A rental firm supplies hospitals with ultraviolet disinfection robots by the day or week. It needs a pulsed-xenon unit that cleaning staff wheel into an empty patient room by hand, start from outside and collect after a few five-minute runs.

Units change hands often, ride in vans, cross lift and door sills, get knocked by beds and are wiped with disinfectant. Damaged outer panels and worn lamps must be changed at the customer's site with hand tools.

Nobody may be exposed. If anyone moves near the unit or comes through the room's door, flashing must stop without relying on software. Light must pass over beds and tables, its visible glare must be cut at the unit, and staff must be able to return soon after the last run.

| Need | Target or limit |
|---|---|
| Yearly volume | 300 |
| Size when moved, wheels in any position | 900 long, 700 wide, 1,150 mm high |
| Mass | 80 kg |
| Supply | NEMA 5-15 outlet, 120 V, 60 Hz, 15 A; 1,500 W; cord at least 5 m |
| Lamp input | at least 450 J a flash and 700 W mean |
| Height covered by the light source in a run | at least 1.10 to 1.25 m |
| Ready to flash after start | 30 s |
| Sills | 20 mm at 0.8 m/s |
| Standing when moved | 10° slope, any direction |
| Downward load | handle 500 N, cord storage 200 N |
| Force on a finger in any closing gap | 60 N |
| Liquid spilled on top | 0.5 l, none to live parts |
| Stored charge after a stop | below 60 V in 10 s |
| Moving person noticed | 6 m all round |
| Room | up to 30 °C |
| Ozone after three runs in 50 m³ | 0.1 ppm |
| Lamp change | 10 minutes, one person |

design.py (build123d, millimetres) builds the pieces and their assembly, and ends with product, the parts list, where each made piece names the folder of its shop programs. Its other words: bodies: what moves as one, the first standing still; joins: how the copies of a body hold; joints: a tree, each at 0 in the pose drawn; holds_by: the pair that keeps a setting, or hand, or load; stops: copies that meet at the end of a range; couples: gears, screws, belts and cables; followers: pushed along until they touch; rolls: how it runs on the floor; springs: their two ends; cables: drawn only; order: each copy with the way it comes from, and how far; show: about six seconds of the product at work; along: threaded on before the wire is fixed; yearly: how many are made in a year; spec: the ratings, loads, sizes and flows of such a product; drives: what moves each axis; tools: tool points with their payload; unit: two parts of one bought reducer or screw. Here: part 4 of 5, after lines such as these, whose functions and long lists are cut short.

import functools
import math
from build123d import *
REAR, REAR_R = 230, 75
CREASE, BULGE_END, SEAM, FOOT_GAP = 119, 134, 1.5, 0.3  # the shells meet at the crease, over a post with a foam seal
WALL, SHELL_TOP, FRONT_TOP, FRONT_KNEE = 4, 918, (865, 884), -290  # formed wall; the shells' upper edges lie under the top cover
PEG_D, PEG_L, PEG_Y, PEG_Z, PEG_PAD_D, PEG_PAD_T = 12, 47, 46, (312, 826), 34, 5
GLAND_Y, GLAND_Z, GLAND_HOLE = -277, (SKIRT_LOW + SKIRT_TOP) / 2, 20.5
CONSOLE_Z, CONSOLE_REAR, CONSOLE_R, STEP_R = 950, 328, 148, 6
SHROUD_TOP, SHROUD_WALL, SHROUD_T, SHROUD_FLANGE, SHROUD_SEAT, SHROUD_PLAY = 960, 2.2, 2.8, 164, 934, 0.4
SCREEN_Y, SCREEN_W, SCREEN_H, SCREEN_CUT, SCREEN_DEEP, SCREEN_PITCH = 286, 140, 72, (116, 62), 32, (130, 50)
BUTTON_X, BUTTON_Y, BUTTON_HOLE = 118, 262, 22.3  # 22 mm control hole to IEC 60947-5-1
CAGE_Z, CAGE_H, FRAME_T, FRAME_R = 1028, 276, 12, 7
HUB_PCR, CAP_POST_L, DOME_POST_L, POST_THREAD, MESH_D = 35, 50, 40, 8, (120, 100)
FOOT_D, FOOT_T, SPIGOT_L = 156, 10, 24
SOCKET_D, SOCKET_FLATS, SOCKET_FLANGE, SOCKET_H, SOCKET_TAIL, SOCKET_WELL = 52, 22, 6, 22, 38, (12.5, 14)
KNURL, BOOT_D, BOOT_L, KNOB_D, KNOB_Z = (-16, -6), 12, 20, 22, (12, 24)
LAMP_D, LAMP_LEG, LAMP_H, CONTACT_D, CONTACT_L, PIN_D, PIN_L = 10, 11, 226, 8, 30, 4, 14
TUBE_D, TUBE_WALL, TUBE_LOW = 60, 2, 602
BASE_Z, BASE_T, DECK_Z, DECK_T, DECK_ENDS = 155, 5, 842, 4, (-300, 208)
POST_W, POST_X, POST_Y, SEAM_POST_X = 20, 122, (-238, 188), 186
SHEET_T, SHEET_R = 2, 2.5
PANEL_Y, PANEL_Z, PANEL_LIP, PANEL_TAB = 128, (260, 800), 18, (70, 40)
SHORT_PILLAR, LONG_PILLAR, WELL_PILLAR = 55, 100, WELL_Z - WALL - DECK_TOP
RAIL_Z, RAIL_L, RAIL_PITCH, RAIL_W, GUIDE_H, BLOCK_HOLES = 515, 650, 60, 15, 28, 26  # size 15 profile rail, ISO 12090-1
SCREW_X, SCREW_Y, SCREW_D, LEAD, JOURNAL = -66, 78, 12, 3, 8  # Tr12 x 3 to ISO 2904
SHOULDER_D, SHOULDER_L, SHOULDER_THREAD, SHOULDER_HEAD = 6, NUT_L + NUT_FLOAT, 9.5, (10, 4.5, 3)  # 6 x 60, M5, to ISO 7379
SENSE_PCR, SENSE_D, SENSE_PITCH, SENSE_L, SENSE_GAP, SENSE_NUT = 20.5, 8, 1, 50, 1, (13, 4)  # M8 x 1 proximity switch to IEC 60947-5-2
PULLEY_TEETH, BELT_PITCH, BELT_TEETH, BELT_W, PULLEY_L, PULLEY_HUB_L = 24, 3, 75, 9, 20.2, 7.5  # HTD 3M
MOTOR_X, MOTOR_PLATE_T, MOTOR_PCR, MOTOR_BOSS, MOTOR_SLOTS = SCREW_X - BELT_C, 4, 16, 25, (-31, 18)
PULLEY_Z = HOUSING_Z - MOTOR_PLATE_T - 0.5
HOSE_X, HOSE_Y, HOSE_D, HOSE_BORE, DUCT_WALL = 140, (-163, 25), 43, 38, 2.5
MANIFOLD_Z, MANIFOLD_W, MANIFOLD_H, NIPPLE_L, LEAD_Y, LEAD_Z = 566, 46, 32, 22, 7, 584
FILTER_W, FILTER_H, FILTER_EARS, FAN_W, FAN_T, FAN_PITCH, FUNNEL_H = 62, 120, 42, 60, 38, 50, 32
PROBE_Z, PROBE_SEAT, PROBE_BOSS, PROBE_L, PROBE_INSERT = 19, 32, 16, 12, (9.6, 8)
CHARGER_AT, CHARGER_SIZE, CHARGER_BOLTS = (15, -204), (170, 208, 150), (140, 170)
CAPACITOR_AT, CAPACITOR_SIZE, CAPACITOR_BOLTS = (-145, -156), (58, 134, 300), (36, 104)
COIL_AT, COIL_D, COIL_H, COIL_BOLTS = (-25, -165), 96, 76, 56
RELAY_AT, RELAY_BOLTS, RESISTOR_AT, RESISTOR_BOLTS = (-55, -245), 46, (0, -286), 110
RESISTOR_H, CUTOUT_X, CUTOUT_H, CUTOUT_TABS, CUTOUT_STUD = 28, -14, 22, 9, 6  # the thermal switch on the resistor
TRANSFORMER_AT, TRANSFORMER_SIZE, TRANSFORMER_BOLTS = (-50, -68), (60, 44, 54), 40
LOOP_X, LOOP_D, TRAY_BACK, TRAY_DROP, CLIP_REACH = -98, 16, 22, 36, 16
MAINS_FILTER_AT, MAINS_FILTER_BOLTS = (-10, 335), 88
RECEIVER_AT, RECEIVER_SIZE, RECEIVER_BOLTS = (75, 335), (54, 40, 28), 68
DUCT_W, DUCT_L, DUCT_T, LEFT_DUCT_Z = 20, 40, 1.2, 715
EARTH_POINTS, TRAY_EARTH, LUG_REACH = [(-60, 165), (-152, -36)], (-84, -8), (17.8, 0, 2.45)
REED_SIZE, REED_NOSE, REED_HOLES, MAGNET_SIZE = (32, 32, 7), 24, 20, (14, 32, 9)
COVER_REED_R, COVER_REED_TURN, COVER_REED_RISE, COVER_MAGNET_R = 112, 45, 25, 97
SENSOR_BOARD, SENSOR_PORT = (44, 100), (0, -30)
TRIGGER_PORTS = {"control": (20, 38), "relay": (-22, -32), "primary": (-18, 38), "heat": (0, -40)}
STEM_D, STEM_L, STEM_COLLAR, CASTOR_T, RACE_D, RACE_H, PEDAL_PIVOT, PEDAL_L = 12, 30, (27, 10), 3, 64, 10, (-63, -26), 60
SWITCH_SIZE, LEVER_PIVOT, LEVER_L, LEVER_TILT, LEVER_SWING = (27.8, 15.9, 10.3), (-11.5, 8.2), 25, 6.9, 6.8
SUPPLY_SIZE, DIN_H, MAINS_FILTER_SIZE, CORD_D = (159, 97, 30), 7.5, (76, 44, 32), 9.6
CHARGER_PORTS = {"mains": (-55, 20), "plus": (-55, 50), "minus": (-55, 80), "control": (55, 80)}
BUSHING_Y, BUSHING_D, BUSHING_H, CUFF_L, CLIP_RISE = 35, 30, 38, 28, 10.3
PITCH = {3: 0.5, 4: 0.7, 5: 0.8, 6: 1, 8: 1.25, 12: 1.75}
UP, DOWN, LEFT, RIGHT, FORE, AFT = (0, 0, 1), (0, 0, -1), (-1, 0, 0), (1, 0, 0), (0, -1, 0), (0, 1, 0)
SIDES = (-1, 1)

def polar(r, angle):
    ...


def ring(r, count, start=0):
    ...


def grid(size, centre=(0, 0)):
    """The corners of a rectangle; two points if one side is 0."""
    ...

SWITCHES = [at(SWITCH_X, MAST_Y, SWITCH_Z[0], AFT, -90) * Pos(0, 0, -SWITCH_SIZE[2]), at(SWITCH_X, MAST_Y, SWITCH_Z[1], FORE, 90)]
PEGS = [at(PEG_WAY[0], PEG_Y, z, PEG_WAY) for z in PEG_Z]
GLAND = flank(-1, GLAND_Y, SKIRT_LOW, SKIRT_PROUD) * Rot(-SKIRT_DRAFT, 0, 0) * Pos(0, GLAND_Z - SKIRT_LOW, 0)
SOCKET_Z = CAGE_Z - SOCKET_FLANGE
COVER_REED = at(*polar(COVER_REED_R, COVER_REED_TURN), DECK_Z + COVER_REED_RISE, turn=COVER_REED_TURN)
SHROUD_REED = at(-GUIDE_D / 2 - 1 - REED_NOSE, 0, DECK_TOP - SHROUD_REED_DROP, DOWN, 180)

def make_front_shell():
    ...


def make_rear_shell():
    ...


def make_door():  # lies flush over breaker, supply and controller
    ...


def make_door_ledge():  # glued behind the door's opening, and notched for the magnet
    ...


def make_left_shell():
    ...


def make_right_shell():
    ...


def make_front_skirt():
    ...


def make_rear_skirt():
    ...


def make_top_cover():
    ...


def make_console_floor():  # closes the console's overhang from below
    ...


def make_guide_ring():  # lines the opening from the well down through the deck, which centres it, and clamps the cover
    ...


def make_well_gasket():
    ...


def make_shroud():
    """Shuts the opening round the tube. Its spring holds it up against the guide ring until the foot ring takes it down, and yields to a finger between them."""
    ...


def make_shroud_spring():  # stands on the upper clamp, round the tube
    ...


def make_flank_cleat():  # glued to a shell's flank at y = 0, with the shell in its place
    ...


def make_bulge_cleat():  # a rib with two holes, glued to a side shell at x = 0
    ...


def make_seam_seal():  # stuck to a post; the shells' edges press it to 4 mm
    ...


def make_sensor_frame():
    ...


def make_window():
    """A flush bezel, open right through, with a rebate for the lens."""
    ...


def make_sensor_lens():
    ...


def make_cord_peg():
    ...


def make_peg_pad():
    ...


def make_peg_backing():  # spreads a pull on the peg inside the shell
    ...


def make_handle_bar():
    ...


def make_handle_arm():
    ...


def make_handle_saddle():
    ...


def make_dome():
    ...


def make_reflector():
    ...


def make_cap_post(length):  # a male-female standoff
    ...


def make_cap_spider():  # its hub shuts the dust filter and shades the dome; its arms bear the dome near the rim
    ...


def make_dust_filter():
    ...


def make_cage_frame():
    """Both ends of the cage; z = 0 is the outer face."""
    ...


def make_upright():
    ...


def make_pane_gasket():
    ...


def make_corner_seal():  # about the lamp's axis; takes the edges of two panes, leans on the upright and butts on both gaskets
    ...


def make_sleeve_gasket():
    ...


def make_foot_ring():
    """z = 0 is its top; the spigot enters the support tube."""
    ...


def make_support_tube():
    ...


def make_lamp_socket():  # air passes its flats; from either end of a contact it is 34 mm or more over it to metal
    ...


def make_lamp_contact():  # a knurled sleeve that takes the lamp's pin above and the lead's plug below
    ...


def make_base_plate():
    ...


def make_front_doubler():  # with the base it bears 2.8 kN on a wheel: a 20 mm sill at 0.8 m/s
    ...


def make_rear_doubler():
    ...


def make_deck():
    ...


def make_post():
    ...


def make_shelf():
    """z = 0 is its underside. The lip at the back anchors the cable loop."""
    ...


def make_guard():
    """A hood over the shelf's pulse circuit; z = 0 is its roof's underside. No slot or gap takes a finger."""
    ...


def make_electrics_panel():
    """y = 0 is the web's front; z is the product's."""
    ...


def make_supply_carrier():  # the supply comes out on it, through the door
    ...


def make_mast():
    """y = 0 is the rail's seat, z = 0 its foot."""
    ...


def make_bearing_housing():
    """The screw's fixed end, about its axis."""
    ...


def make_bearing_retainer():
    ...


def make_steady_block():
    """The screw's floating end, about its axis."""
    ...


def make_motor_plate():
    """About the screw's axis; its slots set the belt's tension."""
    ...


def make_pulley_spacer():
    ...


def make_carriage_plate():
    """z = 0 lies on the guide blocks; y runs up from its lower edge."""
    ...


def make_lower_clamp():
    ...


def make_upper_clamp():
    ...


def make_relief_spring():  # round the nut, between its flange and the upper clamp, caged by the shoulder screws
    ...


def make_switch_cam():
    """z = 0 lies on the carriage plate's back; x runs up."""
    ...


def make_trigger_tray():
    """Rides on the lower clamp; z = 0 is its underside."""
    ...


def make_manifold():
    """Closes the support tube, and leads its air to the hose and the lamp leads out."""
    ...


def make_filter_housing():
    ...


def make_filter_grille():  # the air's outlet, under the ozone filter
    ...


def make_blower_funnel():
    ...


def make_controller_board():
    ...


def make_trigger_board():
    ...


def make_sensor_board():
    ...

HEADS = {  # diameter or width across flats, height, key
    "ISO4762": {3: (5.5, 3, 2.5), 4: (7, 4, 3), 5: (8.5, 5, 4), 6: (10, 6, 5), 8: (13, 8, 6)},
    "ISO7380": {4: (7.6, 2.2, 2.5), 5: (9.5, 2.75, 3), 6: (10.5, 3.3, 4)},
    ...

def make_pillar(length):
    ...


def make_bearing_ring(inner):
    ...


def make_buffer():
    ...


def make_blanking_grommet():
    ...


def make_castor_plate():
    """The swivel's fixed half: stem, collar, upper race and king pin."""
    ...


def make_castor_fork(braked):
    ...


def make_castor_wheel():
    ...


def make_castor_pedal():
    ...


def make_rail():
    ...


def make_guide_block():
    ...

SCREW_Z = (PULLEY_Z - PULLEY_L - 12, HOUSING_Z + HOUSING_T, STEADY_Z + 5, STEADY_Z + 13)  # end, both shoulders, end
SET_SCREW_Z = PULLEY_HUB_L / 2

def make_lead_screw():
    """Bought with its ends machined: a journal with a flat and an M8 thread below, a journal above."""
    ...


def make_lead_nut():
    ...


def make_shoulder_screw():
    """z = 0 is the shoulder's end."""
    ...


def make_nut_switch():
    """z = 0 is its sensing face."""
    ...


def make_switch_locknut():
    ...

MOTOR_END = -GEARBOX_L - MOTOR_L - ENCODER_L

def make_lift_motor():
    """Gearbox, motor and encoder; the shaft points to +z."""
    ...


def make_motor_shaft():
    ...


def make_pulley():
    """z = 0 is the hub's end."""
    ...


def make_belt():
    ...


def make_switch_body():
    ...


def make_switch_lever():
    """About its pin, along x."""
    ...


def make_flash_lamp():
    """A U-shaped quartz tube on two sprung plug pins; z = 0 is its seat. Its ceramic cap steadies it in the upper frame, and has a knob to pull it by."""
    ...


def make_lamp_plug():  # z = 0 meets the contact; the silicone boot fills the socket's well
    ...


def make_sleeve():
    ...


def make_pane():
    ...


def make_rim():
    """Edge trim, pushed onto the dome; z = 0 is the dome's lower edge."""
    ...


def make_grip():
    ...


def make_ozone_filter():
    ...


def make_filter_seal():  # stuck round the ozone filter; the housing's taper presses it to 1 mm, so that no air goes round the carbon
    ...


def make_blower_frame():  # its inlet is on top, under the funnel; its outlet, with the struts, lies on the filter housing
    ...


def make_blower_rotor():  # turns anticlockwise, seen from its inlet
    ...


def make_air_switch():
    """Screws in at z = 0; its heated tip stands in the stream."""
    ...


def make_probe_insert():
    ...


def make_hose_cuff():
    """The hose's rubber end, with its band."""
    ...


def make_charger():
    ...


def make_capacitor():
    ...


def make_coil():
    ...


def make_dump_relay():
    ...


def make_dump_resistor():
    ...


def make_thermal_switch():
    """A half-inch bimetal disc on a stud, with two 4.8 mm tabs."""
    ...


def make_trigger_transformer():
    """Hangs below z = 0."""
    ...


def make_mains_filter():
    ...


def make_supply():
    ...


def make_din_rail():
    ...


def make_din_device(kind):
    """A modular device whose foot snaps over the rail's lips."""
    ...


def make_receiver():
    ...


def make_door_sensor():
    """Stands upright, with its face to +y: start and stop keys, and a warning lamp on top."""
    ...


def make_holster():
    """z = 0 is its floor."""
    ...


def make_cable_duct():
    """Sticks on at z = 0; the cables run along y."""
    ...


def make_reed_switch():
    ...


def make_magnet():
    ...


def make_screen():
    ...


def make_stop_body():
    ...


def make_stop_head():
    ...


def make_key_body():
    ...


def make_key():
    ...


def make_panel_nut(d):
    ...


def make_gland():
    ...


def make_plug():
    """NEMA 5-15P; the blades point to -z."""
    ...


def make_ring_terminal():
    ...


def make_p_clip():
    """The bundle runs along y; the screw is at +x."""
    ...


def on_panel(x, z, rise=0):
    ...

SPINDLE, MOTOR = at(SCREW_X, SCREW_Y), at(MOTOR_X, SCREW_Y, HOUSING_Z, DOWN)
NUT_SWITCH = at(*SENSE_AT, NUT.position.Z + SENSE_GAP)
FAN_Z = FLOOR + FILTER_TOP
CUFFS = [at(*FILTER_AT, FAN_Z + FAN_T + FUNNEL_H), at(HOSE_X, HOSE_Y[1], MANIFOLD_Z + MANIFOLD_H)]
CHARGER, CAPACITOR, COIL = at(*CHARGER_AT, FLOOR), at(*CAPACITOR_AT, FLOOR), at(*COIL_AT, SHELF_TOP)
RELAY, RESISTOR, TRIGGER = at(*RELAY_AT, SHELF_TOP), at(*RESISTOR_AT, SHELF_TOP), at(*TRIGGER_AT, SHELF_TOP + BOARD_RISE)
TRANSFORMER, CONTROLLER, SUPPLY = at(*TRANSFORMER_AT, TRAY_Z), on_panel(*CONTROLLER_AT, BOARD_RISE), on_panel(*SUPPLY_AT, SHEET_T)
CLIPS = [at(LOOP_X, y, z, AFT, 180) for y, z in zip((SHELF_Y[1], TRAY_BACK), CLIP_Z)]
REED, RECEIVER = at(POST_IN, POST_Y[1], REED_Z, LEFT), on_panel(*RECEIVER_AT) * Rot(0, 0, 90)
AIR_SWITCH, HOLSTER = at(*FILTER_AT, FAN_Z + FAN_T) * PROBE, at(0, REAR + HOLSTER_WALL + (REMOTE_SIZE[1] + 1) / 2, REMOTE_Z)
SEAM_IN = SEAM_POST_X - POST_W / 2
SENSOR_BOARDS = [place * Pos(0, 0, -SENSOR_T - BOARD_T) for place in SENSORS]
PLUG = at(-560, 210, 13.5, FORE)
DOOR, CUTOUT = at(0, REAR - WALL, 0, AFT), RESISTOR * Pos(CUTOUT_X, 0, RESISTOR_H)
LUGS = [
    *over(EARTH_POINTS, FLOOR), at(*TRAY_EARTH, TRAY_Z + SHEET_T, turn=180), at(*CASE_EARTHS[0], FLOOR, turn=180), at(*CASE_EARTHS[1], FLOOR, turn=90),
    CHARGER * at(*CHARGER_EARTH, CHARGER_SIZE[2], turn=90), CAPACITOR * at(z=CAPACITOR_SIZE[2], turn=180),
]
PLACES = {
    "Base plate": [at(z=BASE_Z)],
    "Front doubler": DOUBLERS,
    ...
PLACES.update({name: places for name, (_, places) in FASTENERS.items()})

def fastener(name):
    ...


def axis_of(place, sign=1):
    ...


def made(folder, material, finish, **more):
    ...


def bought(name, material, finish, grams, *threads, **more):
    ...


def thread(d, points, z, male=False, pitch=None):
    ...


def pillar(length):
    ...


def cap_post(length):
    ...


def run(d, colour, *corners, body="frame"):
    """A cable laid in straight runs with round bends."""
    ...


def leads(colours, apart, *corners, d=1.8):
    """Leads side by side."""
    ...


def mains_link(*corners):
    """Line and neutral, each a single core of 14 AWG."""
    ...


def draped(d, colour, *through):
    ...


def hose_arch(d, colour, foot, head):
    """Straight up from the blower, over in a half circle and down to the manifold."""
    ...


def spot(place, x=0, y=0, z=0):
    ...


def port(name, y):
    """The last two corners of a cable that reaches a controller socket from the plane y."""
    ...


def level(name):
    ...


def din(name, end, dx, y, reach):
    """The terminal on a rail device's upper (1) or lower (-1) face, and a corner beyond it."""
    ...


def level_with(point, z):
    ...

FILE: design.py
def charger_port(name, z):
    end = spot(CHARGER, *CHARGER_PORTS[name], CHARGER_SIZE[2] + 8)
    return end, (end.X, end.Y, z)


def trigger_port(name, z):
    end = spot(TRIGGER, *TRIGGER_PORTS[name], PLUG_H)
    return end, (end.X, end.Y, z)


def sensor_port(n, z):
    end = spot(SENSOR_BOARDS[n], SENSOR_PORT[0], SENSOR_PORT[1] - 6, -4.5)
    return end, (end.X, end.Y, z)


def switch_leads(place, name, x, z):
    """From a limit switch's common and break tabs to the controller."""
    long, high, t = SWITCH_SIZE
    tabs = [spot(place, -9, -high / 2 - 8, t / 2)], [spot(place, long / 2 + 8, -1.5, t / 2), spot(place, long / 2 + 16, -1.5, t / 2)]
    socket = port(name, 0)[1]
    return [
        run(1.8, colour, *tab, (x + s, tab[-1].Y, tab[-1].Z), (x + s, tab[-1].Y, z + s), (x + s, 160 + s, z + s), (socket.X + s, 160 + s, z + s), (socket.X + s, 160 + s, socket.Z), socket + (s, 0, 0))
        for s, colour, tab in zip(SIDES, ("grey", "black"), tabs)
    ]


def ducted(d, colour, name, lane, z, *corners):
    """From the level z up the front right seam post, aft under the deck and down the rear post, in one lane of the ducts."""
    across, deep = lane
    x, y, top, back = SEAM_POST_X + across, DUCT_Y + deep, DECK_Z - DUCT_W / 2 - deep, CREASE - deep
    way = [(x, y, z), (x, y, top), (x, 66, top), (x - DUCT_W, 90, top), (x - DUCT_W, back, top), (x - DUCT_W, back, level(name)), (NOTCH_X, NOTCH_Y, level(name))]
    return run(d, colour, *corners, *way, *port(name, NOTCH_Y))


def left_way(name, x, z):
    """Aft through the duct on the rear left seam post, to the controller."""
    return (x, 150, z), (-NOTCH_X, NOTCH_Y, level(name)), *port(name, NOTCH_Y)


def lamp_lead(side, colour, *corners):
    """Into the manifold and up the tube, where three slack turns let its plug be drawn out at the top."""
    r, pitch, low = 17, 60, TUBE_LOW + 130
    lead = run(5, colour, *corners, *[(side * LAMP_LEG, side * LEAD_Y, z) for z in (LEAD_Z, low - 30)], body="head")
    turns = [("head", (*polar(side * r, 90 * k), low + k * pitch / 4), (*polar(side * r, 90 * k + 90), pitch / math.tau)) for k in range(1, 13)]
    lead["through"] += draped(5, colour, *turns, ("head", (side * LAMP_LEG, 0, SOCKET_Z - SOCKET_TAIL - BOOT_L), UP))["through"]
    return lead


def cap(terminal, angle):
    """Where a lead enters one of the capacitor's caps."""
    return terminal + polar(BUSHING_D / 2, angle)


PLUG_H, NOTCH_X, NOTCH_Y, DUCT_Y, LANE = 9, 135, 166, (POST_W + DUCT_W) / 2 - CREASE, 5.6
PLUS, MINUS = [spot(CAPACITOR, 0, side * BUSHING_Y, CAPACITOR_SIZE[2] + BUSHING_H - 8) for side in SIDES]
COIL_IN, COIL_OUT = [spot(COIL, side * COIL_BOLTS / 2, 0, COIL_H + 9) for side in SIDES]
RELAY_IN, RELAY_OUT = [spot(RELAY, side * 9, 0, 62) for side in SIDES]
RESISTOR_OUT, RESISTOR_IN = [spot(RESISTOR, side * (RESISTOR_BOLTS / 2 - 15), 0, 36) for side in SIDES]
LOOP_FOOT, LOOP_HEAD = [spot(clip, 0, 8, CLIP_RISE) for clip in CLIPS]  # the conduit's mouths, below the clips
FILTER_IN, FILTER_OUT = [spot(on_panel(*MAINS_FILTER_AT), -side * 25, MAINS_FILTER_SIZE[1] / 2 + 6, 20) for side in SIDES]
SUPPLY_IN, SUPPLY_OUT = [spot(SUPPLY, SUPPLY_SIZE[0] / 2 - 2, y, 19) for y in (-31, 7)]
LUG, LOOP_LUG, HEAD_LUG, CHARGER_FOOT, CAPACITOR_FOOT, CHARGER_LUG, CAPACITOR_LUG = [spot(lug, *LUG_REACH) for lug in LUGS]
CHARGER_DROP, CAPACITOR_DROP = Vector(CHARGER_LUG.X, CHARGER_FOOT.Y, CHARGER_LUG.Z), Vector(CAPACITOR_FOOT.X, CAPACITOR_LUG.Y, CAPACITOR_LUG.Z)
CUTOUT_ENDS, CUTOUT_WIRE_Z = [spot(CUTOUT, side * CUTOUT_TABS / 2, 0, CUTOUT_H) for side in SIDES], (521, 516)
TUBE_WIRE_Y, CLAMP_WIRE_Z, MANIFOLD_WIRE_Z, HOSE_WIRE_Z = -40, 662, 606, 370
SENSE_TOP, (HOSE_FOOT, HOSE_HEAD) = spot(NUT_SWITCH, z=SENSE_L), [spot(cuff, HOSE_D / 2 + 4, 0, CUFF_L) for cuff in CUFFS]
LAY = 3.2  # the four leads in the conduit
FOOT_ENDS = {name: LOOP_FOOT + (x * LAY, y * LAY, 0) for name, x, y in (("plus", -1, 1), ("minus", -1, -1), ("primary", 1, -1), ("earth", 1, 1))}
HEAD_ENDS = {name: LOOP_HEAD + (x * LAY, y * LAY, 0) for name, x, y in (("plus", -1, -1), ("minus", 1, 1), ("primary", 1, -1), ("earth", -1, 1))}
MOTOR_SOCKET, BLOWER_LEAD = spot(MOTOR, z=MOTOR_END - 5), Vector(HOSE_X, HOSE_Y[0] + FAN_W / 2, FAN_Z + 2)
PULSE_IN, PRIMARY_IN = [spot(TRANSFORMER, -TRANSFORMER_SIZE[0] / 2 - 2, 14, z) for z in (-46, -34)]
PULSE_OUT = spot(TRANSFORMER, -15, TRANSFORMER_SIZE[1] / 2 + 2, -46)
CONSOLE_WIRE_Z, COVER_WIRE_Z, GAP_Y = CONSOLE_Z - 20, DECK_Z + COVER_REED_RISE + 3.5, (DECK_ENDS[1] + REAR - WALL) / 2
SHROUD_WIRE_Z = spot(SHROUD_REED, z=REED_SIZE[2] / 2).Z
UPPER_PEG, LOWER_PEG = spot(PEGS[1], z=PEG_PAD_T + 12), spot(PEGS[0], z=PEG_PAD_T + 12)

CABLES = [
    draped(
        CORD_D, "#e08a1e", ("frame", spot(GLAND, z=27), axis_of(GLAND)), ("frame", (-270, -266, 222), (0, 0.6, 0.8)), ("frame", (-258, -190, 340), (0.1, 0.55, 0.83)),
        ("frame", (-254, -90, 455), (0, 0.55, 0.83)), ("frame", (-252, -40, 595), (0, 0.3, 0.95)), ("frame", UPPER_PEG + (-4, -30, -20), (0, 0.2, 0.98)),
        ("frame", UPPER_PEG + (0, 0, 11), (0.2, 1, 0)), ("frame", UPPER_PEG + (3, 26, -22), (0, 0, -1)), ("frame", (-256, 94, 530), (0, 0.03, -1)),
        ("frame", LOWER_PEG + (2, 13, 0), (-0.05, -0.15, -1)), ("frame", (-298, 62, 222), (-0.65, 0, -0.76)), ("frame", (-385, 60, 132), (-0.68, 0, -0.73)),
        ("frame", (-510, 70, 12), (-0.8, 0.4, -0.3)), ("frame", spot(PLUG, z=46), axis_of(PLUG, -1)),
    ),
    # Mains
    run(CORD_D, "#e08a1e", spot(GLAND, z=27), spot(GLAND, z=-20), (-96, GLAND_Y, 184), (-96, -66, 184), (-168, -66, 184), (-168, 156, 184), (-80, 156, 184), din("terminals", -1, -6, 156, 0)[0]),
    run(3, "green", LUG, LUG + (14, 0, 0), LUG + (14, 0, 60), (-68, LUG.Y, 280), din("terminals", -1, 6, LUG.Y, 0)[0]),
    run(3, "green", LOOP_LUG, LOOP_LUG + (14, 0, 0), (LOOP_LUG.X + 14, LOOP_LUG.Y, 395), (LOOP_LUG.X + 14, -70, 395), level_with(FOOT_ENDS["earth"], 395), FOOT_ENDS["earth"]),
    run(3, "green", CHARGER_LUG, CHARGER_DROP, level_with(CHARGER_DROP, CHARGER_FOOT.Z), CHARGER_FOOT),
    run(3, "green", CAPACITOR_LUG, CAPACITOR_DROP, level_with(CAPACITOR_DROP, CAPACITOR_FOOT.Z), CAPACITOR_FOOT),
    *mains_link(*din("terminals", 1, 0, 156, 30), *din("breaker", 1, 0, 156, 15)[::-1]),
    *mains_link(*din("breaker", -1, 0, 156, 15), FILTER_IN + (0, 0, 16), FILTER_IN),
    *mains_link(FILTER_OUT, FILTER_OUT + (0, 0, 16), *din("first contactor", -1, 10, 156, 15)[::-1]),
    *mains_link(*din("first contactor", 1, 10, 156, 16), *din("second contactor", 1, -10, 156, 16)[::-1]),
    run(5, "black", *din("first contactor", -1, -10, 180, 20), (-98, 180, 395), (-98, 180, 490), (-98, SUPPLY_IN.Y, SUPPLY_IN.Z), SUPPLY_IN),
    run(7, "black", *din("second contactor", -1, -10, 160, 45), (18, 210, 370), (-160, 210, 370), (-160, -69, 370), (-103, -69, 370), (-103, charger_port("mains", 0)[0].Y, 370), *charger_port("mains", 370)[::-1]),
    # 24 V and the stop circuit
    run(4, "red", SUPPLY_OUT, SUPPLY_OUT + (-18, 0, 0), (-81, 170, 630), *port("supply", 170)),
    run(5, "grey", *din("safety relay", 1, -6, 172, 60), *port("safety", 172)),
    run(5, "grey", *din("second safety relay", 1, 5, 172, 239), *port("room", 172)),
    run(5, "grey", spot(RECEIVER, RECEIVER_SIZE[0] / 2, -14, 20), *din("second safety relay", -1, 0, PANEL_Y + SHEET_T + 20, 0)[:1]),
    run(4, "grey", *din("second safety relay", -1, -4, 185, 15), *din("second contactor", -1, 14, 185, 23)[::-1]),
    run(3, "grey", *din("second contactor", -1, -16, 185, 12), *din("first contactor", -1, 8, 185, 12)[::-1]),
    run(3, "yellow", (10 - BUTTON_X, BUTTON_Y, CONSOLE_WIRE_Z), (32 - BUTTON_X, BUTTON_Y, CONSOLE_WIRE_Z), (54 - BUTTON_X, 242, CONSOLE_WIRE_Z + 9), (BUTTON_X - 54, 242, CONSOLE_WIRE_Z + 9), (BUTTON_X - 32, BUTTON_Y, CONSOLE_WIRE_Z), (BUTTON_X - 10, BUTTON_Y, CONSOLE_WIRE_Z)),
    run(4, "yellow", (BUTTON_X, BUTTON_Y - 10, CONSOLE_WIRE_Z), (BUTTON_X, 236, CONSOLE_WIRE_Z), (88, GAP_Y, CONSOLE_WIRE_Z), (88, GAP_Y, 580), *din("safety relay", 1, 6, 190, 30)[::-1]),
    *leads(("yellow", "yellow"), (2, 2, -2), spot(REED, -8, -16, 3.5), spot(REED, -8, -40, 3.5), *din("safety relay", 1, 6, 180, 30)[::-1]),
    *leads(("yellow", "yellow"), (2, -2, 0), spot(COVER_REED, 8, 0, 3.5), spot(COVER_REED, 28, 0, 3.5), (80, 150, COVER_WIRE_Z), (80, GAP_Y, COVER_WIRE_Z), (80, GAP_Y, 580), *din("safety relay", 1, 0, 195, 30)[::-1]),
    # Signals
    run(5, "grey", (45, SCREEN_Y - SCREEN_CUT[1] / 2, CONSOLE_WIRE_Z), (45, GAP_Y, CONSOLE_WIRE_Z), *port("screen", GAP_Y)),
    run(6, "black", MOTOR_SOCKET, (MOTOR_X, SCREW_Y, level("motor")), (MOTOR_X, NOTCH_Y + 3, level("motor")), *port("motor", NOTCH_Y + 3)),
    *switch_leads(SWITCHES[0], "low switch", 123, 645),
    *switch_leads(SWITCHES[1], "high switch", 131, 638),
    run(4, "grey", *sensor_port(0, LEFT_DUCT_Z + 4), (-60, -258, LEFT_DUCT_Z + 4), (-162, -258, LEFT_DUCT_Z + 4), *left_way("front sensor", -162, LEFT_DUCT_Z + 4)),
    run(4, "grey", *sensor_port(1, LEFT_DUCT_Z - 4), (-170, -150, LEFT_DUCT_Z - 4), *left_way("left sensor", -170, LEFT_DUCT_Z - 4)),
    *leads(("yellow", "yellow"), (2, 2, -2), spot(SHROUD_REED, 8, 0, 3.5), (-170, 0, SHROUD_WIRE_Z), (-170, 0, LEFT_DUCT_Z + 4), *left_way("shroud", -170, LEFT_DUCT_Z + 4)),
    run(4, "grey", *sensor_port(3, 720), (14, 180, 720), *port("rear sensor", 180)),
    ducted(4, "grey", "right sensor", (-4, -LANE), 735, *sensor_port(2, 705), (SEAM_IN - 3, -140, 705), (SEAM_IN - 3, DUCT_Y - LANE, 705)),
    *[ducted(1.8, colour, "blower", (4 + s, LANE), FAN_Z + 2 - s / 2, BLOWER_LEAD + (s, 0, -s / 2), (HOSE_X + s, DUCT_Y + LANE, FAN_Z + 2 - s / 2)) for s, colour in ((-2, "red"), (0, "black"), (2, "yellow"))],
    ducted(4, "grey", "air", (-4, LANE), AIR_SWITCH.position.Z, spot(AIR_SWITCH, z=PROBE_L), (HOSE_X, DUCT_Y + LANE, AIR_SWITCH.position.Z)),
    ducted(5, "grey", "charger", (4, 0), 362, *charger_port("control", 362), (100, DUCT_Y, 362)),
    ducted(5, "grey", "trigger", (-4, 0), 494, *trigger_port("control", 494), (86, DUCT_Y, 494)),
    *[run(1.8, "yellow", tab, level_with(tab, z), *[Vector(p) - (s, 0, 0) for p in trigger_port("heat", z)[::-1]]) for s, tab, z in zip(SIDES, CUTOUT_ENDS, CUTOUT_WIRE_Z)],
    run(3.5, "grey", *trigger_port("relay", 480), (0, -226, 480), (-20, -216.5, 458), (RELAY_AT[0] + 12, -216.5, 458), spot(RELAY, 0, 22, 16)),
    # The nut switch's cable goes round the tube and is tied along the air hose, away from the lamp leads
    run(
        3, "grey", SENSE_TOP, SENSE_TOP + (0, 0, 10), (SCREW_X, 10, SENSE_TOP.Z + 10), (SCREW_X, 10, CLAMP_WIRE_Z), (-20, TUBE_WIRE_Y, CLAMP_WIRE_Z), (70, TUBE_WIRE_Y, CLAMP_WIRE_Z),
        (70, TUBE_WIRE_Y, MANIFOLD_WIRE_Z), (HOSE_HEAD.X, -10, MANIFOLD_WIRE_Z), level_with(HOSE_HEAD, MANIFOLD_WIRE_Z), HOSE_HEAD, body="head",
    ),
    hose_arch(3, "grey", HOSE_FOOT, HOSE_HEAD),
    ducted(3, "grey", "nut", (4, -LANE), HOSE_WIRE_Z, HOSE_FOOT, level_with(HOSE_FOOT, HOSE_WIRE_Z), (HOSE_FOOT.X, DUCT_Y - LANE, HOSE_WIRE_Z)),
    # Pulse circuit
    run(4, "red", *charger_port("plus", 350), (-75, charger_port("plus", 0)[0].Y, 350), (-75, -258, 350), (PLUS.X, -258, 350), (PLUS.X, -258, PLUS.Z), cap(PLUS, -90)),
    run(4, "black", *charger_port("minus", 335), (-99, charger_port("minus", 0)[0].Y, 335), (-99, -79, 335), (-158, -79, 335), (-158, -79, MINUS.Z), cap(MINUS, 110)),
    run(6, "red", cap(PLUS, 0), PLUS + (50, 0, 0), COIL_IN + (-31, 0, 0), COIL_IN + (-4, 0, 0)),
    run(5, "red", COIL_OUT + (0, 4, 0), (COIL_OUT.X, -106, COIL_OUT.Z), (-135, -106, COIL_OUT.Z), (-135, -72, COIL_OUT.Z), (-135, -72, 440), level_with(FOOT_ENDS["plus"], 440), FOOT_ENDS["plus"]),
    run(5, "black", cap(MINUS, 75), (-134, -80, MINUS.Z), (-134, -80, 420), level_with(FOOT_ENDS["minus"], 420), FOOT_ENDS["minus"]),
    run(3, "white", *trigger_port("primary", 500), (48, -104, 500), (-62, -104, 500), (-62, -95, 478), (-62, -95, 432), level_with(FOOT_ENDS["primary"], 432), FOOT_ENDS["primary"]),
    run(4, "red", cap(PLUS, -45), (-122, -214, PLUS.Z + 4), (RELAY_IN.X, -214, RELAY_IN.Z), RELAY_IN + (0, 2.5, 0)),
    run(4, "red", RELAY_OUT + (2.5, 0, 0), RELAY_OUT + (40, 0, 0), RESISTOR_IN + (-24, 0, 0), RESISTOR_IN + (-2, 0, 0)),
    run(4, "black", RESISTOR_OUT + (-2, 0, 0), RESISTOR_OUT + (-44, 0, 0), (-84, -140, RESISTOR_OUT.Z), (-122, -140, RESISTOR_OUT.Z), cap(MINUS, -45) - (0, 0, 6)),
    draped(LOOP_D, "black", ("frame", LOOP_FOOT, UP), ("frame", LOOP_FOOT + (0, 0, 20), UP), ("head", LOOP_HEAD + (0, 0, 70), DOWN), ("head", LOOP_HEAD, DOWN)),
    hose_arch(HOSE_D, "black", *[spot(cuff, z=CUFF_L) for cuff in CUFFS]),
    run(5, "red", HEAD_ENDS["plus"], level_with(HEAD_ENDS["plus"], PULSE_IN.Z), (LOOP_X - LAY, PULSE_IN.Y, PULSE_IN.Z), PULSE_IN, body="head"),
    run(3, "white", HEAD_ENDS["primary"], level_with(HEAD_ENDS["primary"], 594), (LOOP_X + LAY, PRIMARY_IN.Y, PRIMARY_IN.Z), PRIMARY_IN, body="head"),
    lamp_lead(-1, "red", PULSE_OUT, (PULSE_OUT.X, -LEAD_Y, LEAD_Z)),
    lamp_lead(1, "black", HEAD_ENDS["minus"], level_with(HEAD_ENDS["minus"], LEAD_Z), (-60, LEAD_Y, LEAD_Z)),
    run(3, "green", HEAD_ENDS["earth"], level_with(HEAD_ENDS["earth"], 574), (-117, TRAY_EARTH[1], 574), (-117, TRAY_EARTH[1], HEAD_LUG.Z), HEAD_LUG, body="head"),
]

if __name__ == "__main__":
    assembly = Compound(children=[
        *[place * make_base_plate() for place in PLACES["Base plate"]],  # Base plate
        *[place * make_front_doubler() for place in PLACES["Front doubler"]],  # Front doubler
        *[place * make_rear_doubler() for place in PLACES["Rear doubler"]],  # Rear doubler
        *[place * make_castor_plate() for place in PLACES["Castor plate"]],  # Castor plate
        *[place * make_castor_fork(False) for place in PLACES["Castor fork"]],  # Castor fork
        *[place * make_castor_wheel() for place in PLACES["Castor wheel"]],  # Castor wheel
        *[place * make_castor_plate() for place in PLACES["Braked castor plate"]],  # Braked castor plate
        *[place * make_castor_fork(True) for place in PLACES["Braked castor fork"]],  # Braked castor fork
        *[place * make_castor_wheel() for place in PLACES["Braked castor wheel"]],  # Braked castor wheel
        *[place * make_castor_pedal() for place in PLACES["Castor pedal"]],  # Castor pedal
        *[place * make_post() for place in PLACES["Post"]],  # Post
        *[place * make_seam_seal() for place in PLACES["Seam seal"]],  # Seam seal
        *[place * make_cable_duct() for place in PLACES["Cable duct"]],  # Cable duct
        *[place * make_deck() for place in PLACES["Deck"]],  # Deck
        *[place * make_pillar(SHORT_PILLAR) for place in PLACES["Short pillar"]],  # Short pillar
        *[place * make_pillar(WELL_PILLAR) for place in PLACES["Well pillar"]],  # Well pillar
        *[place * make_pillar(LONG_PILLAR) for place in PLACES["Long pillar"]],  # Long pillar
        *[place * make_buffer() for place in PLACES["Buffer"]],  # Buffer
        *[place * make_mast() for place in PLACES["Mast"]],  # Mast
        *[place * make_rail() for place in PLACES["Rail"]],  # Rail
        *[place * make_guide_block() for place in PLACES["Guide block"]],  # Guide block
        *[place * make_carriage_plate() for place in PLACES["Carriage plate"]],  # Carriage plate
        *[place * make_lower_clamp() for place in PLACES["Lower clamp"]],  # Lower clamp
        *[place * make_upper_clamp() for place in PLACES["Upper clamp"]],  # Upper clamp
        *[place * make_switch_cam() for place in PLACES["Switch cam"]],  # Switch cam
        *[place * make_lead_screw() for place in PLACES["Lead screw"]],  # Lead screw
        *[place * make_lead_nut() for place in PLACES["Lead nut"]],  # Lead nut
        *[place * make_relief_spring() for place in PLACES["Relief spring"]],  # Relief spring
        *[place * make_nut_switch() for place in PLACES["Nut switch"]],  # Nut switch
        *[place * make_switch_locknut() for place in PLACES["Switch locknut"]],  # Switch locknut
        *[place * make_bearing_housing() for place in PLACES["Bearing housing"]],  # Bearing housing
        *[place * make_bearing_retainer() for place in PLACES["Bearing retainer"]],  # Bearing retainer
        *[place * make_steady_block() for place in PLACES["Steady block"]],  # Steady block
        *[place * make_bearing_ring(True) for place in PLACES["Thrust bearing inner ring"]],  # Thrust bearing inner ring
        *[place * make_bearing_ring(False) for place in PLACES["Thrust bearing outer ring"]],  # Thrust bearing outer ring
        *[place * make_bearing_ring(True) for place in PLACES["Steady bearing inner ring"]],  # Steady bearing inner ring
        *[place * make_bearing_ring(False) for place in PLACES["Steady bearing outer ring"]],  # Steady bearing outer ring
        *[place * make_pulley_spacer() for place in PLACES["Pulley spacer"]],  # Pulley spacer
        *[place * make_pulley() for place in PLACES["Pulley"]],  # Pulley
        *[place * make_belt() for place in PLACES["Belt"]],  # Belt
        *[place * make_motor_plate() for place in PLACES["Motor plate"]],  # Motor plate
        *[place * make_lift_motor() for place in PLACES["Lift motor"]],  # Lift motor
        *[place * make_motor_shaft() for place in PLACES["Motor shaft"]],  # Motor shaft
        *[place * make_switch_body() for place in PLACES["Limit switch"]],  # Limit switch
        *[place * make_switch_lever() for place in PLACES["Limit switch lever"]],  # Limit switch lever
        *[place * make_support_tube() for place in PLACES["Support tube"]],  # Support tube
        *[place * make_shroud_spring() for place in PLACES["Shroud spring"]],  # Shroud spring
        *[place * make_shroud() for place in PLACES["Shroud"]],  # Shroud
        *[place * make_manifold() for place in PLACES["Manifold"]],  # Manifold
        *[place * make_trigger_tray() for place in PLACES["Trigger tray"]],  # Trigger tray
        *[place * make_trigger_transformer() for place in PLACES["Trigger transformer"]],  # Trigger transformer
        *[place * make_p_clip() for place in PLACES["Loop clip"]],  # Loop clip
        *[place * make_foot_ring() for place in PLACES["Foot ring"]],  # Foot ring
        *[place * make_lamp_socket() for place in PLACES["Lamp socket"]],  # Lamp socket
        *[place * make_lamp_contact() for place in PLACES["Lamp contact"]],  # Lamp contact
        *[place * make_lamp_plug() for place in PLACES["Lamp plug"]],  # Lamp plug
        *[place * make_flash_lamp() for place in PLACES["Flash lamp"]],  # Flash lamp
        *[place * make_cage_frame() for place in PLACES["Cage frame"]],  # Cage frame
        *[place * make_pane_gasket() for place in PLACES["Pane gasket"]],  # Pane gasket
        *[place * make_sleeve_gasket() for place in PLACES["Sleeve gasket"]],  # Sleeve gasket
        *[place * make_upright() for place in PLACES["Upright"]],  # Upright
        *[place * make_sleeve() for place in PLACES["Quartz sleeve"]],  # Quartz sleeve
        *[place * make_pane() for place in PLACES["Filter pane"]],  # Filter pane
        *[place * make_corner_seal() for place in PLACES["Corner seal"]],  # Corner seal
        *[place * make_reflector() for place in PLACES["Reflector"]],  # Reflector
        *[place * make_cap_post(CAP_POST_L) for place in PLACES["Cap post"]],  # Cap post
        *[place * make_cap_spider() for place in PLACES["Cap spider"]],  # Cap spider
        *[place * make_cap_post(DOME_POST_L) for place in PLACES["Dome post"]],  # Dome post
        *[place * make_dust_filter() for place in PLACES["Dust filter"]],  # Dust filter
        *[place * make_dome() for place in PLACES["Dome"]],  # Dome
        *[place * make_rim() for place in PLACES["Rim"]],  # Rim
        *[place * make_ozone_filter() for place in PLACES["Ozone filter"]],  # Ozone filter
        *[place * make_filter_seal() for place in PLACES["Filter seal"]],  # Filter seal
        *[place * make_filter_grille() for place in PLACES["Filter grille"]],  # Filter grille
        *[place * make_blanking_grommet() for place in PLACES["Blanking grommet"]],  # Blanking grommet
        *[place * make_filter_housing() for place in PLACES["Filter housing"]],  # Filter housing
        *[place * make_blower_frame() for place in PLACES["Blower"]],  # Blower
        *[place * make_blower_rotor() for place in PLACES["Blower rotor"]],  # Blower rotor
        *[place * make_blower_funnel() for place in PLACES["Blower funnel"]],  # Blower funnel
        *[place * make_air_switch() for place in PLACES["Air switch"]],  # Air switch
        *[place * make_probe_insert() for place in PLACES["Probe insert"]],  # Probe insert
        *[place * make_hose_cuff() for place in PLACES["Hose cuff"]],  # Hose cuff
        *[place * make_charger() for place in PLACES["Charger"]],  # Charger
        *[place * make_capacitor() for place in PLACES["Pulse capacitor"]],  # Pulse capacitor
        *[place * make_shelf() for place in PLACES["Shelf"]],  # Shelf
        *[place * make_coil() for place in PLACES["Pulse coil"]],  # Pulse coil
        *[place * make_dump_relay() for place in PLACES["Dump relay"]],  # Dump relay

        *[place * make_dump_resistor() for place in PLACES["Dump resistor"]],  # Dump resistor
        *[place * make_thermal_switch() for place in PLACES["Thermal switch"]],  # Thermal switch
        *[place * make_trigger_board() for place in PLACES["Trigger board"]],  # Trigger board
        *[place * make_guard() for place in PLACES["Guard"]],  # Guard
        *[place * make_electrics_panel() for place in PLACES["Electrics panel"]],  # Electrics panel
        *[place * make_controller_board() for place in PLACES["Controller board"]],  # Controller board
        *[place * make_supply() for place in PLACES["Power supply"]],  # Power supply
        *[place * make_supply_carrier() for place in PLACES["Supply carrier"]],  # Supply carrier
        *[place * make_receiver() for place in PLACES["Receiver"]],  # Receiver
        *[place * make_mains_filter() for place in PLACES["Mains filter"]],  # Mains filter
        *[place * make_din_rail() for place in PLACES["DIN rail"]],  # DIN rail
        *[place * make_din_device("terminals") for place in PLACES["Mains terminals"]],  # Mains terminals
        *[place * make_din_device("breaker") for place in PLACES["Circuit breaker"]],  # Circuit breaker
        *[place * make_din_device("contactor") for place in PLACES["Contactor"]],  # Contactor
        *[place * make_din_device("safety relay") for place in PLACES["Safety relay"]],  # Safety relay
        *[place * make_ring_terminal() for place in PLACES["Earth terminal"]],  # Earth terminal
        *[place * make_reed_switch() for place in PLACES["Cover switch"]],  # Cover switch
        *[place * make_magnet() for place in PLACES["Cover magnet"]],  # Cover magnet
        *[place * make_front_skirt() for place in PLACES["Front skirt"]],  # Front skirt
        *[place * make_rear_skirt() for place in PLACES["Rear skirt"]],  # Rear skirt
        *[place * make_gland() for place in PLACES["Cord gland"]],  # Cord gland
        *[place * make_panel_nut(20) for place in PLACES["Gland nut"]],  # Gland nut
        *[place * make_plug() for place in PLACES["Plug"]],  # Plug
        *[place * make_front_shell() for place in PLACES["Front shell"]],  # Front shell
        *[place * make_rear_shell() for place in PLACES["Rear shell"]],  # Rear shell
        *[place * make_door_ledge() for place in PLACES["Door ledge"]],  # Door ledge
        *[place * make_door() for place in PLACES["Door"]],  # Door
        *[place * make_holster() for place in PLACES["Sensor holster"]],  # Sensor holster
        *[place * make_door_sensor() for place in PLACES["Door sensor"]],  # Door sensor
        *[place * make_left_shell() for place in PLACES["Left shell"]],  # Left shell
        *[place * make_right_shell() for place in PLACES["Right shell"]],  # Right shell
        *[place * make_flank_cleat() for place in PLACES["Flank cleat"]],  # Flank cleat
        *[place * make_bulge_cleat() for place in PLACES["Bulge cleat"]],  # Bulge cleat
        *[place * make_sensor_frame() for place in PLACES["Sensor frame"]],  # Sensor frame
        *[place * make_window() for place in PLACES["Sensor window"]],  # Sensor window
        *[place * make_sensor_lens() for place in PLACES["Sensor lens"]],  # Sensor lens
        *[place * make_sensor_board() for place in PLACES["Sensor board"]],  # Sensor board
        *[place * make_peg_pad() for place in PLACES["Peg pad"]],  # Peg pad
        *[place * make_peg_backing() for place in PLACES["Peg backing"]],  # Peg backing
        *[place * make_cord_peg() for place in PLACES["Cord peg"]],  # Cord peg
        *[place * make_top_cover() for place in PLACES["Top cover"]],  # Top cover
        *[place * make_well_gasket() for place in PLACES["Well gasket"]],  # Well gasket
        *[place * make_guide_ring() for place in PLACES["Guide ring"]],  # Guide ring
        *[place * make_screen() for place in PLACES["Touch screen"]],  # Touch screen
        *[place * make_console_floor() for place in PLACES["Console floor"]],  # Console floor
        *[place * make_stop_body() for place in PLACES["Stop button"]],  # Stop button
        *[place * make_stop_head() for place in PLACES["Stop button head"]],  # Stop button head
        *[place * make_key_body() for place in PLACES["Key switch"]],  # Key switch
        *[place * make_key() for place in PLACES["Key"]],  # Key
        *[place * make_panel_nut(22) for place in PLACES["Control nut"]],  # Control nut
        *[place * make_handle_saddle() for place in PLACES["Handle saddle"]],  # Handle saddle
        *[place * make_handle_arm() for place in PLACES["Handle arm"]],  # Handle arm
        *[place * make_handle_bar() for place in PLACES["Handle bar"]],  # Handle bar
        *[place * make_grip() for place in PLACES["Grip"]],  # Grip
        *[place * fastener("Base stud") for place in PLACES["Base stud"]],  # Base stud
        *[place * fastener("Tray stud") for place in PLACES["Tray stud"]],  # Tray stud
        *[place * fastener("Earth nut") for place in PLACES["Earth nut"]],  # Earth nut
        *[place * fastener("Post bolt") for place in PLACES["Post bolt"]],  # Post bolt
        *[place * fastener("Castor nut") for place in PLACES["Castor nut"]],  # Castor nut
        *[place * fastener("Unit bolt") for place in PLACES["Unit bolt"]],  # Unit bolt
        *[place * fastener("Mast foot bolt") for place in PLACES["Mast foot bolt"]],  # Mast foot bolt
        *[place * fastener("Mast head bolt") for place in PLACES["Mast head bolt"]],  # Mast head bolt
        *[place * fastener("Mast dowel") for place in PLACES["Mast dowel"]],  # Mast dowel
        *[place * fastener("Carriage dowel") for place in PLACES["Carriage dowel"]],  # Carriage dowel
        *[place * fastener("Rail screw") for place in PLACES["Rail screw"]],  # Rail screw
        *[place * fastener("Block screw") for place in PLACES["Block screw"]],  # Block screw
        *[place * fastener("Clamp screw") for place in PLACES["Clamp screw"]],  # Clamp screw
        *[place * fastener("Pinch screw") for place in PLACES["Pinch screw"]],  # Pinch screw
        *[place * fastener("Cam screw") for place in PLACES["Cam screw"]],  # Cam screw
        *[place * make_shoulder_screw() for place in PLACES["Nut screw"]],  # Nut screw
        *[place * fastener("Housing screw") for place in PLACES["Housing screw"]],  # Housing screw
        *[place * fastener("Retainer screw") for place in PLACES["Retainer screw"]],  # Retainer screw
        *[place * fastener("Spindle nut") for place in PLACES["Spindle nut"]],  # Spindle nut
        *[place * fastener("Pulley set screw") for place in PLACES["Pulley set screw"]],  # Pulley set screw
        *[place * fastener("Motor screw") for place in PLACES["Motor screw"]],  # Motor screw
        *[place * fastener("Tension washer") for place in PLACES["Tension washer"]],  # Tension washer
        *[place * fastener("Tension screw") for place in PLACES["Tension screw"]],  # Tension screw
        *[place * fastener("Switch screw") for place in PLACES["Switch screw"]],  # Switch screw
        *[place * fastener("Manifold screw") for place in PLACES["Manifold screw"]],  # Manifold screw
        *[place * fastener("Tray screw") for place in PLACES["Tray screw"]],  # Tray screw
        *[place * fastener("Clip nut") for place in PLACES["Clip nut"]],  # Clip nut
        *[place * fastener("Clip screw") for place in PLACES["Clip screw"]],  # Clip screw
        *[place * fastener("Tube screw") for place in PLACES["Tube screw"]],  # Tube screw
        *[place * fastener("Upright foot screw") for place in PLACES["Upright foot screw"]],  # Upright foot screw
        *[place * fastener("Upright head screw") for place in PLACES["Upright head screw"]],  # Upright head screw
        *[place * fastener("Reflector screw") for place in PLACES["Reflector screw"]],  # Reflector screw
        *[place * fastener("Spider screw") for place in PLACES["Spider screw"]],  # Spider screw
        *[place * fastener("Dome screw") for place in PLACES["Dome screw"]],  # Dome screw
        *[place * fastener("Filter screw") for place in PLACES["Filter screw"]],  # Filter screw
        *[place * fastener("Grille screw") for place in PLACES["Grille screw"]],  # Grille screw
        *[place * fastener("Blower screw") for place in PLACES["Blower screw"]],  # Blower screw
        *[place * fastener("Shelf stud") for place in PLACES["Shelf stud"]],  # Shelf stud
        *[place * fastener("Shelf bolt") for place in PLACES["Shelf bolt"]],  # Shelf bolt
        *[place * fastener("Coil bolt") for place in PLACES["Coil bolt"]],  # Coil bolt
        *[place * fastener("Dump screw") for place in PLACES["Dump screw"]],  # Dump screw
        *[place * fastener("Dump nut") for place in PLACES["Dump nut"]],  # Dump nut
        *[place * fastener("Trigger standoff") for place in PLACES["Trigger standoff"]],  # Trigger standoff
        *[place * fastener("Trigger board screw") for place in PLACES["Trigger board screw"]],  # Trigger board screw
        *[place * fastener("Guard screw") for place in PLACES["Guard screw"]],  # Guard screw
        *[place * fastener("Panel bolt") for place in PLACES["Panel bolt"]],  # Panel bolt
        *[place * fastener("Panel nut") for place in PLACES["Panel nut"]],  # Panel nut
        *[place * fastener("Panel screw") for place in PLACES["Panel screw"]],  # Panel screw
        *[place * fastener("Controller standoff") for place in PLACES["Controller standoff"]],  # Controller standoff
        *[place * fastener("Controller screw") for place in PLACES["Controller screw"]],  # Controller screw
        *[place * fastener("Supply screw") for place in PLACES["Supply screw"]],  # Supply screw
        *[place * fastener("Cover switch screw") for place in PLACES["Cover switch screw"]],  # Cover switch screw
        *[place * fastener("Switch standoff") for place in PLACES["Switch standoff"]],  # Switch standoff
        *[place * fastener("Shroud switch standoff") for place in PLACES["Shroud switch standoff"]],  # Shroud switch standoff
        *[place * fastener("Deck stud") for place in PLACES["Deck stud"]],  # Deck stud
        *[place * fastener("Deck nut") for place in PLACES["Deck nut"]],  # Deck nut
        *[place * fastener("Buffer nut") for place in PLACES["Buffer nut"]],  # Buffer nut
        *[place * fastener("Deck bolt") for place in PLACES["Deck bolt"]],  # Deck bolt
        *[place * fastener("Skirt screw") for place in PLACES["Skirt screw"]],  # Skirt screw
        *[place * fastener("Cleat bolt") for place in PLACES["Cleat bolt"]],  # Cleat bolt
        *[place * fastener("Sensor screw") for place in PLACES["Sensor screw"]],  # Sensor screw
        *[place * fastener("Door screw") for place in PLACES["Door screw"]],  # Door screw
        *[place * fastener("Peg screw") for place in PLACES["Peg screw"]],  # Peg screw
        *[place * fastener("Handle bolt") for place in PLACES["Handle bolt"]],  # Handle bolt
        *[place * fastener("Saddle bolt") for place in PLACES["Saddle bolt"]],  # Saddle bolt
        *[place * fastener("Screen screw") for place in PLACES["Screen screw"]],  # Screen screw
        *[place * fastener("Floor screw") for place in PLACES["Floor screw"]],  # Floor screw
        *[place * fastener("Well screw") for place in PLACES["Well screw"]],  # Well screw
        *[place * fastener("Console screw") for place in PLACES["Console screw"]],  # Console screw
    ])

ABS, ALUMINIUM, SHEET, STAINLESS = "ABS V0", "aluminium 6061-T6", "aluminium 5052-H32", "stainless steel 303"
FRAME_STEEL = "structural steel S355"
SHELL_GREY, COVER_GREY, SKIRT_GREY = "#d4d5d8 plastic", "#a4a5ad plastic", "#34373f plastic"
CASTOR, BRAKED_CASTOR = "hospital swivel castor 125 mm, stem M12 x 30, 100 kg", "hospital swivel castor 125 mm with foot brake, stem M12 x 30, 100 kg"
GUIDE, SCREW_SET = "profile rail 15, 650 long, with two carriages, 11.4 kN", "lead screw Tr12 x 3, ends machined to 8 k5, with flanged bronze nut"
GEAR_MOTOR, LIMIT = "planetary gear motor 42 mm, 24 V, 420 rpm, 0.8 N m, with Hall encoder", "limit microswitch, V3 body with roller lever, 5 A"
THRUST, BLOWER = "angular contact ball bearing 708, 8 x 22 x 7", "high-pressure fan with brushless motor, 60 x 60 x 38, 24 V 18 W, 820 Pa, with speed signal, for air to 85 C, blowing toward its struts"
E_STOP, KEY_SWITCH = "emergency stop button 22 mm, short body, 40 mm head, twist release, 2 NC", "panel key switch 22 mm, short body, 2 NO"
MIDDLE = [(0, 0)]
SHROUD_RISE = CAGE_Z - FOOT_T - HEADS["ISO4762"][4][1] - SHROUD_TOP

product = {
    "name": "Pulsed-xenon UV room disinfection robot",
    "yearly": 300,
    "pieces": {
        "Front shell": made("front_shell", ABS, SHELL_GREY),
        "Rear shell": made("rear_shell", ABS, SHELL_GREY),
        "Door": made("door", ABS, SHELL_GREY),
        "Door ledge": made("door_ledge", ABS, SHELL_GREY),
        "Left shell": made("left_shell", ABS, SHELL_GREY),
        "Right shell": made("right_shell", ABS, SHELL_GREY),
        "Top cover": made("top_cover", ABS, COVER_GREY),
        "Front skirt": made("front_skirt", ABS, SKIRT_GREY),
        "Rear skirt": made("rear_skirt", ABS, SKIRT_GREY),
        "Dome": made("dome", ABS, SHELL_GREY),
        "Console floor": made("console_floor", ABS, COVER_GREY),
        "Flank cleat": made("flank_cleat", ABS, SHELL_GREY),
        "Bulge cleat": made("bulge_cleat", ABS, SHELL_GREY),
        "Sensor frame": made("sensor_frame", ABS, SHELL_GREY),
        "Sensor window": made("window", "HDPE", "#4b4b55 plastic"),
        "Guide ring": made("guide_ring", "acetal (POM)", "white plastic"),
        "Well gasket": made("well_gasket", "rubber EPDM", "black rubber"),
        "Shroud": made("shroud", ABS, COVER_GREY),
        "Shroud spring": made("shroud_spring", "stainless steel 304", "stainless steel"),
        "Cord peg": made("cord_peg", STAINLESS, "chrome"),
        "Peg pad": made("peg_pad", ABS, "black plastic"),
        "Peg backing": made("peg_backing", "stainless steel 304", "stainless steel"),
        "Handle bar": made("handle_bar", "stainless steel 304", "chrome"),  # like pegs, arms and reflector it is mirror-polished, not plated
        "Handle arm": made("handle_arm", "stainless steel 304", "chrome"),
        "Handle saddle": made("handle_saddle", ALUMINIUM, "aluminium"),
        "Reflector": made("reflector", "aluminium 1050-H14", "chrome"),
        "Cap spider": made("cap_spider", ALUMINIUM, "aluminium"),
        "Cage frame": made("cage_frame", ALUMINIUM, "aluminium"),
        "Upright": made("upright", STAINLESS, "stainless steel"),
        "Pane gasket": made("pane_gasket", "silicone", "white rubber"),
        "Sleeve gasket": made("sleeve_gasket", "silicone", "white rubber"),
        "Foot ring": made("foot_ring", ALUMINIUM, "aluminium"),
        "Support tube": made("support_tube", ALUMINIUM, "aluminium"),
        "Lamp socket": made("lamp_socket", "PTFE", "white plastic"),
        "Lamp contact": made("lamp_contact", "brass C360", "silver"),
        "Base plate": made("base_plate", FRAME_STEEL, "black paint"),
        "Deck": made("deck", SHEET, "aluminium"),
        "Post": made("post", ALUMINIUM, "aluminium"),
        "Shelf": made("shelf", SHEET, "aluminium"),
        "Guard": made("guard", "PC", "clear"),
        "Electrics panel": made("electrics_panel", SHEET, "aluminium"),
        "Supply carrier": made("supply_carrier", SHEET, "aluminium"),
        "Mast": made("mast", ALUMINIUM, "aluminium"),
        "Bearing housing": made("bearing_housing", ALUMINIUM, "aluminium"),
        "Bearing retainer": made("bearing_retainer", "stainless steel 304", "stainless steel"),
        "Steady block": made("steady_block", ALUMINIUM, "aluminium"),
        "Motor plate": made("motor_plate", SHEET, "aluminium"),
        "Pulley spacer": made("pulley_spacer", STAINLESS, "stainless steel"),
        "Carriage plate": made("carriage_plate", ALUMINIUM, "aluminium"),
        "Lower clamp": made("lower_clamp", ALUMINIUM, "aluminium"),
        "Upper clamp": made("upper_clamp", ALUMINIUM, "aluminium"),
        "Switch cam": made("switch_cam", "acetal (POM)", "white plastic"),
        "Trigger tray": made("trigger_tray", SHEET, "aluminium"),
        "Manifold": made("manifold", "PA12", "grey plastic"),
        "Filter housing": made("filter_housing", ABS, "grey plastic"),
        "Filter grille": made("filter_grille", "stainless steel 304", "stainless steel"),
        "Blower funnel": made("blower_funnel", "PA12", "grey plastic"),
        "Controller board": made("controller_board", "FR4", "green"),
        "Trigger board": made("trigger_board", "FR4", "green"),
        "Sensor board": made("sensor_board", "FR4", "green"),
        "Front doubler": made("front_doubler", FRAME_STEEL, "black paint"),
        "Rear doubler": made("rear_doubler", FRAME_STEEL, "black paint"),
        "Corner seal": made("corner_seal", "silicone", "white rubber"),
        "Relief spring": made("relief_spring", "stainless steel 304", "stainless steel"),
        "Castor plate": bought(CASTOR, "zinc steel", "zinc steel", 220, thread(STEM_D, MIDDLE, (2, STEM_L), True)),
        "Castor fork": bought(CASTOR, "zinc steel", "zinc steel", 470),
        "Castor wheel": bought(CASTOR, "rubber", "#55575c rubber", 376),
        "Braked castor plate": bought(BRAKED_CASTOR, "zinc steel", "zinc steel", 220, thread(STEM_D, MIDDLE, (2, STEM_L), True)),
        "Braked castor fork": bought(BRAKED_CASTOR, "zinc steel", "zinc steel", 513),
        "Braked castor wheel": bought(BRAKED_CASTOR, "rubber", "#55575c rubber", 376),
        "Castor pedal": bought(BRAKED_CASTOR, "zinc steel", "black lacquer", 70),
        "Short pillar": pillar(SHORT_PILLAR),
        "Long pillar": pillar(LONG_PILLAR),
        "Well pillar": pillar(WELL_PILLAR),
        "Cap post": cap_post(CAP_POST_L),
        "Dome post": cap_post(DOME_POST_L),
        "Seam seal": bought("self-adhesive closed-cell foam tape 16 x 6, cut to length", "foam", "black foam", 8),
        "Cable duct": bought("self-adhesive cable duct 20 x 20, 40 long", "pvc", "grey plastic", 5),
        "Sensor lens": bought("Fresnel lens for motion detectors, 45 x 67 x 0.5, 21 zones, focus 15 mm, 110 degrees, 7 m", "HDPE", "#4b4b55 plastic", 1.4),
        "Dust filter": bought("washable filter ring of stainless steel mesh, 120 x 100 x 50", "stainless steel 304", "stainless steel", 70),
        "Buffer": bought("rubber buffer 15 x 15, stud M4 x 10", "rubber", "black rubber", 5, thread(4, MIDDLE, (0, -10), True)),
        "Rail": bought(GUIDE, "bearing steel", "ground steel", 940),
        "Guide block": bought(GUIDE, "bearing steel", "ground steel", 180, thread(4, grid((BLOCK_HOLES, BLOCK_HOLES)), (GUIDE_H, GUIDE_H - 5))),
        "Lead screw": bought(SCREW_SET, "steel C45", "steel", 480, thread(8, MIDDLE, (PULLEY_Z - PULLEY_L + 2, SCREW_Z[0]), True)),
        "Lead nut": bought(SCREW_SET, "phosphor bronze", "bronze", 270),
        "Nut screw": bought("socket shoulder screw 6 x 60, M5, ISO 7379", "steel, class 12.9", "blackened steel", 17, thread(5, MIDDLE, (0, -SHOULDER_THREAD), True)),
        "Nut switch": bought("inductive proximity switch M8 x 1, flush, 2 mm on all metals, 24 V 0.3 W, PNP NO", "stainless steel 303", "stainless steel", 14, thread(SENSE_D, MIDDLE, (SENSE_L, 0), True, SENSE_PITCH)),
        "Switch locknut": bought("thin hexagon nut M8 x 1, 13 across flats", "stainless steel 303", "stainless steel", 3, thread(SENSE_D, MIDDLE, (0, SENSE_NUT[1]), pitch=SENSE_PITCH)),
        "Thrust bearing inner ring": bought(THRUST, "bearing steel", "ground steel", 4),
        "Thrust bearing outer ring": bought(THRUST, "bearing steel", "ground steel", 8),
        "Steady bearing inner ring": {"bought": "BEARING 608"},
        "Steady bearing outer ring": {"bought": "BEARING 608"},
        "Pulley": bought("timing pulley HTD 3M, 24 teeth, 9 mm belt, bore 8", "aluminium 6061", "aluminium", 14, [{"male": False, "d": 4, "pitch": PITCH[4], "from": [4, 0, SET_SCREW_Z], "to": [8, 0, SET_SCREW_Z]}]),
        "Belt": bought("timing belt round-tooth 3 mm, 9 wide, endless, 225 long, 75 teeth", "rubber", "black rubber", 4.4, flexible=True),
        "Lift motor": bought(GEAR_MOTOR, "steel and zinc", "steel", 650, thread(4, ring(MOTOR_PCR, 4, 45), (0, -8))),
        "Motor shaft": bought(GEAR_MOTOR, "steel C45", "steel", 12),
        "Limit switch": bought(LIMIT, "pbt", "black plastic", 6),
        "Limit switch lever": bought(LIMIT, "stainless steel 304", "stainless steel", 0.8),
        "Trigger transformer": bought("series trigger transformer, 300 V to 18 kV, potted, with booted terminals", "epoxy and copper", "black plastic", 450, thread(4, grid((TRANSFORMER_BOLTS, 0)), (0, -10))),
        "Loop clip": bought("cushioned conduit clip 16 mm, long leg, M5", "zinc steel", "zinc steel", 8.5),
        "Flash lamp": bought("xenon flash lamp, U-shaped quartz tube, bore 7, arc 360, 4 kV 512 J, 770 W mean, 4 mm plug pins, ceramic cap", "quartz glass", "#f4ecff", 105),
        "Lamp plug": bought("high-voltage plug 4 mm with silicone boot, 30 kV", "brass and silicone", "red plastic", 8),
        "Quartz sleeve": bought("quartz tube 50 x 2, cut to length", "quartz glass", "clear", 173),
        "Filter pane": bought("UV-pass filter glass 2 mm, cut to size", "glass", "clear violet", 74),
        "Rim": bought("edge trim for 3 mm sheet, EPDM with steel carrier, joined to a ring", "rubber EPDM", "black rubber", 150),
        "Ozone filter": bought("activated carbon honeycomb ozone filter 62 x 62 x 120, cells 1.5 mm", "carbon", "black", 200),
        "Filter seal": bought("self-adhesive closed-cell EPDM foam tape 10 x 1.5, cut to length", "foam", "black foam", 0.5),
        "Blower": bought(BLOWER, "pbt, glass-filled", "black plastic", 70),
        "Blower rotor": bought(BLOWER, "pbt, glass-filled", "dark grey plastic", 55),
        "Hose cuff": bought("cuff with hose clip for 38 mm silicone air hose", "silicone", "black rubber", 32),
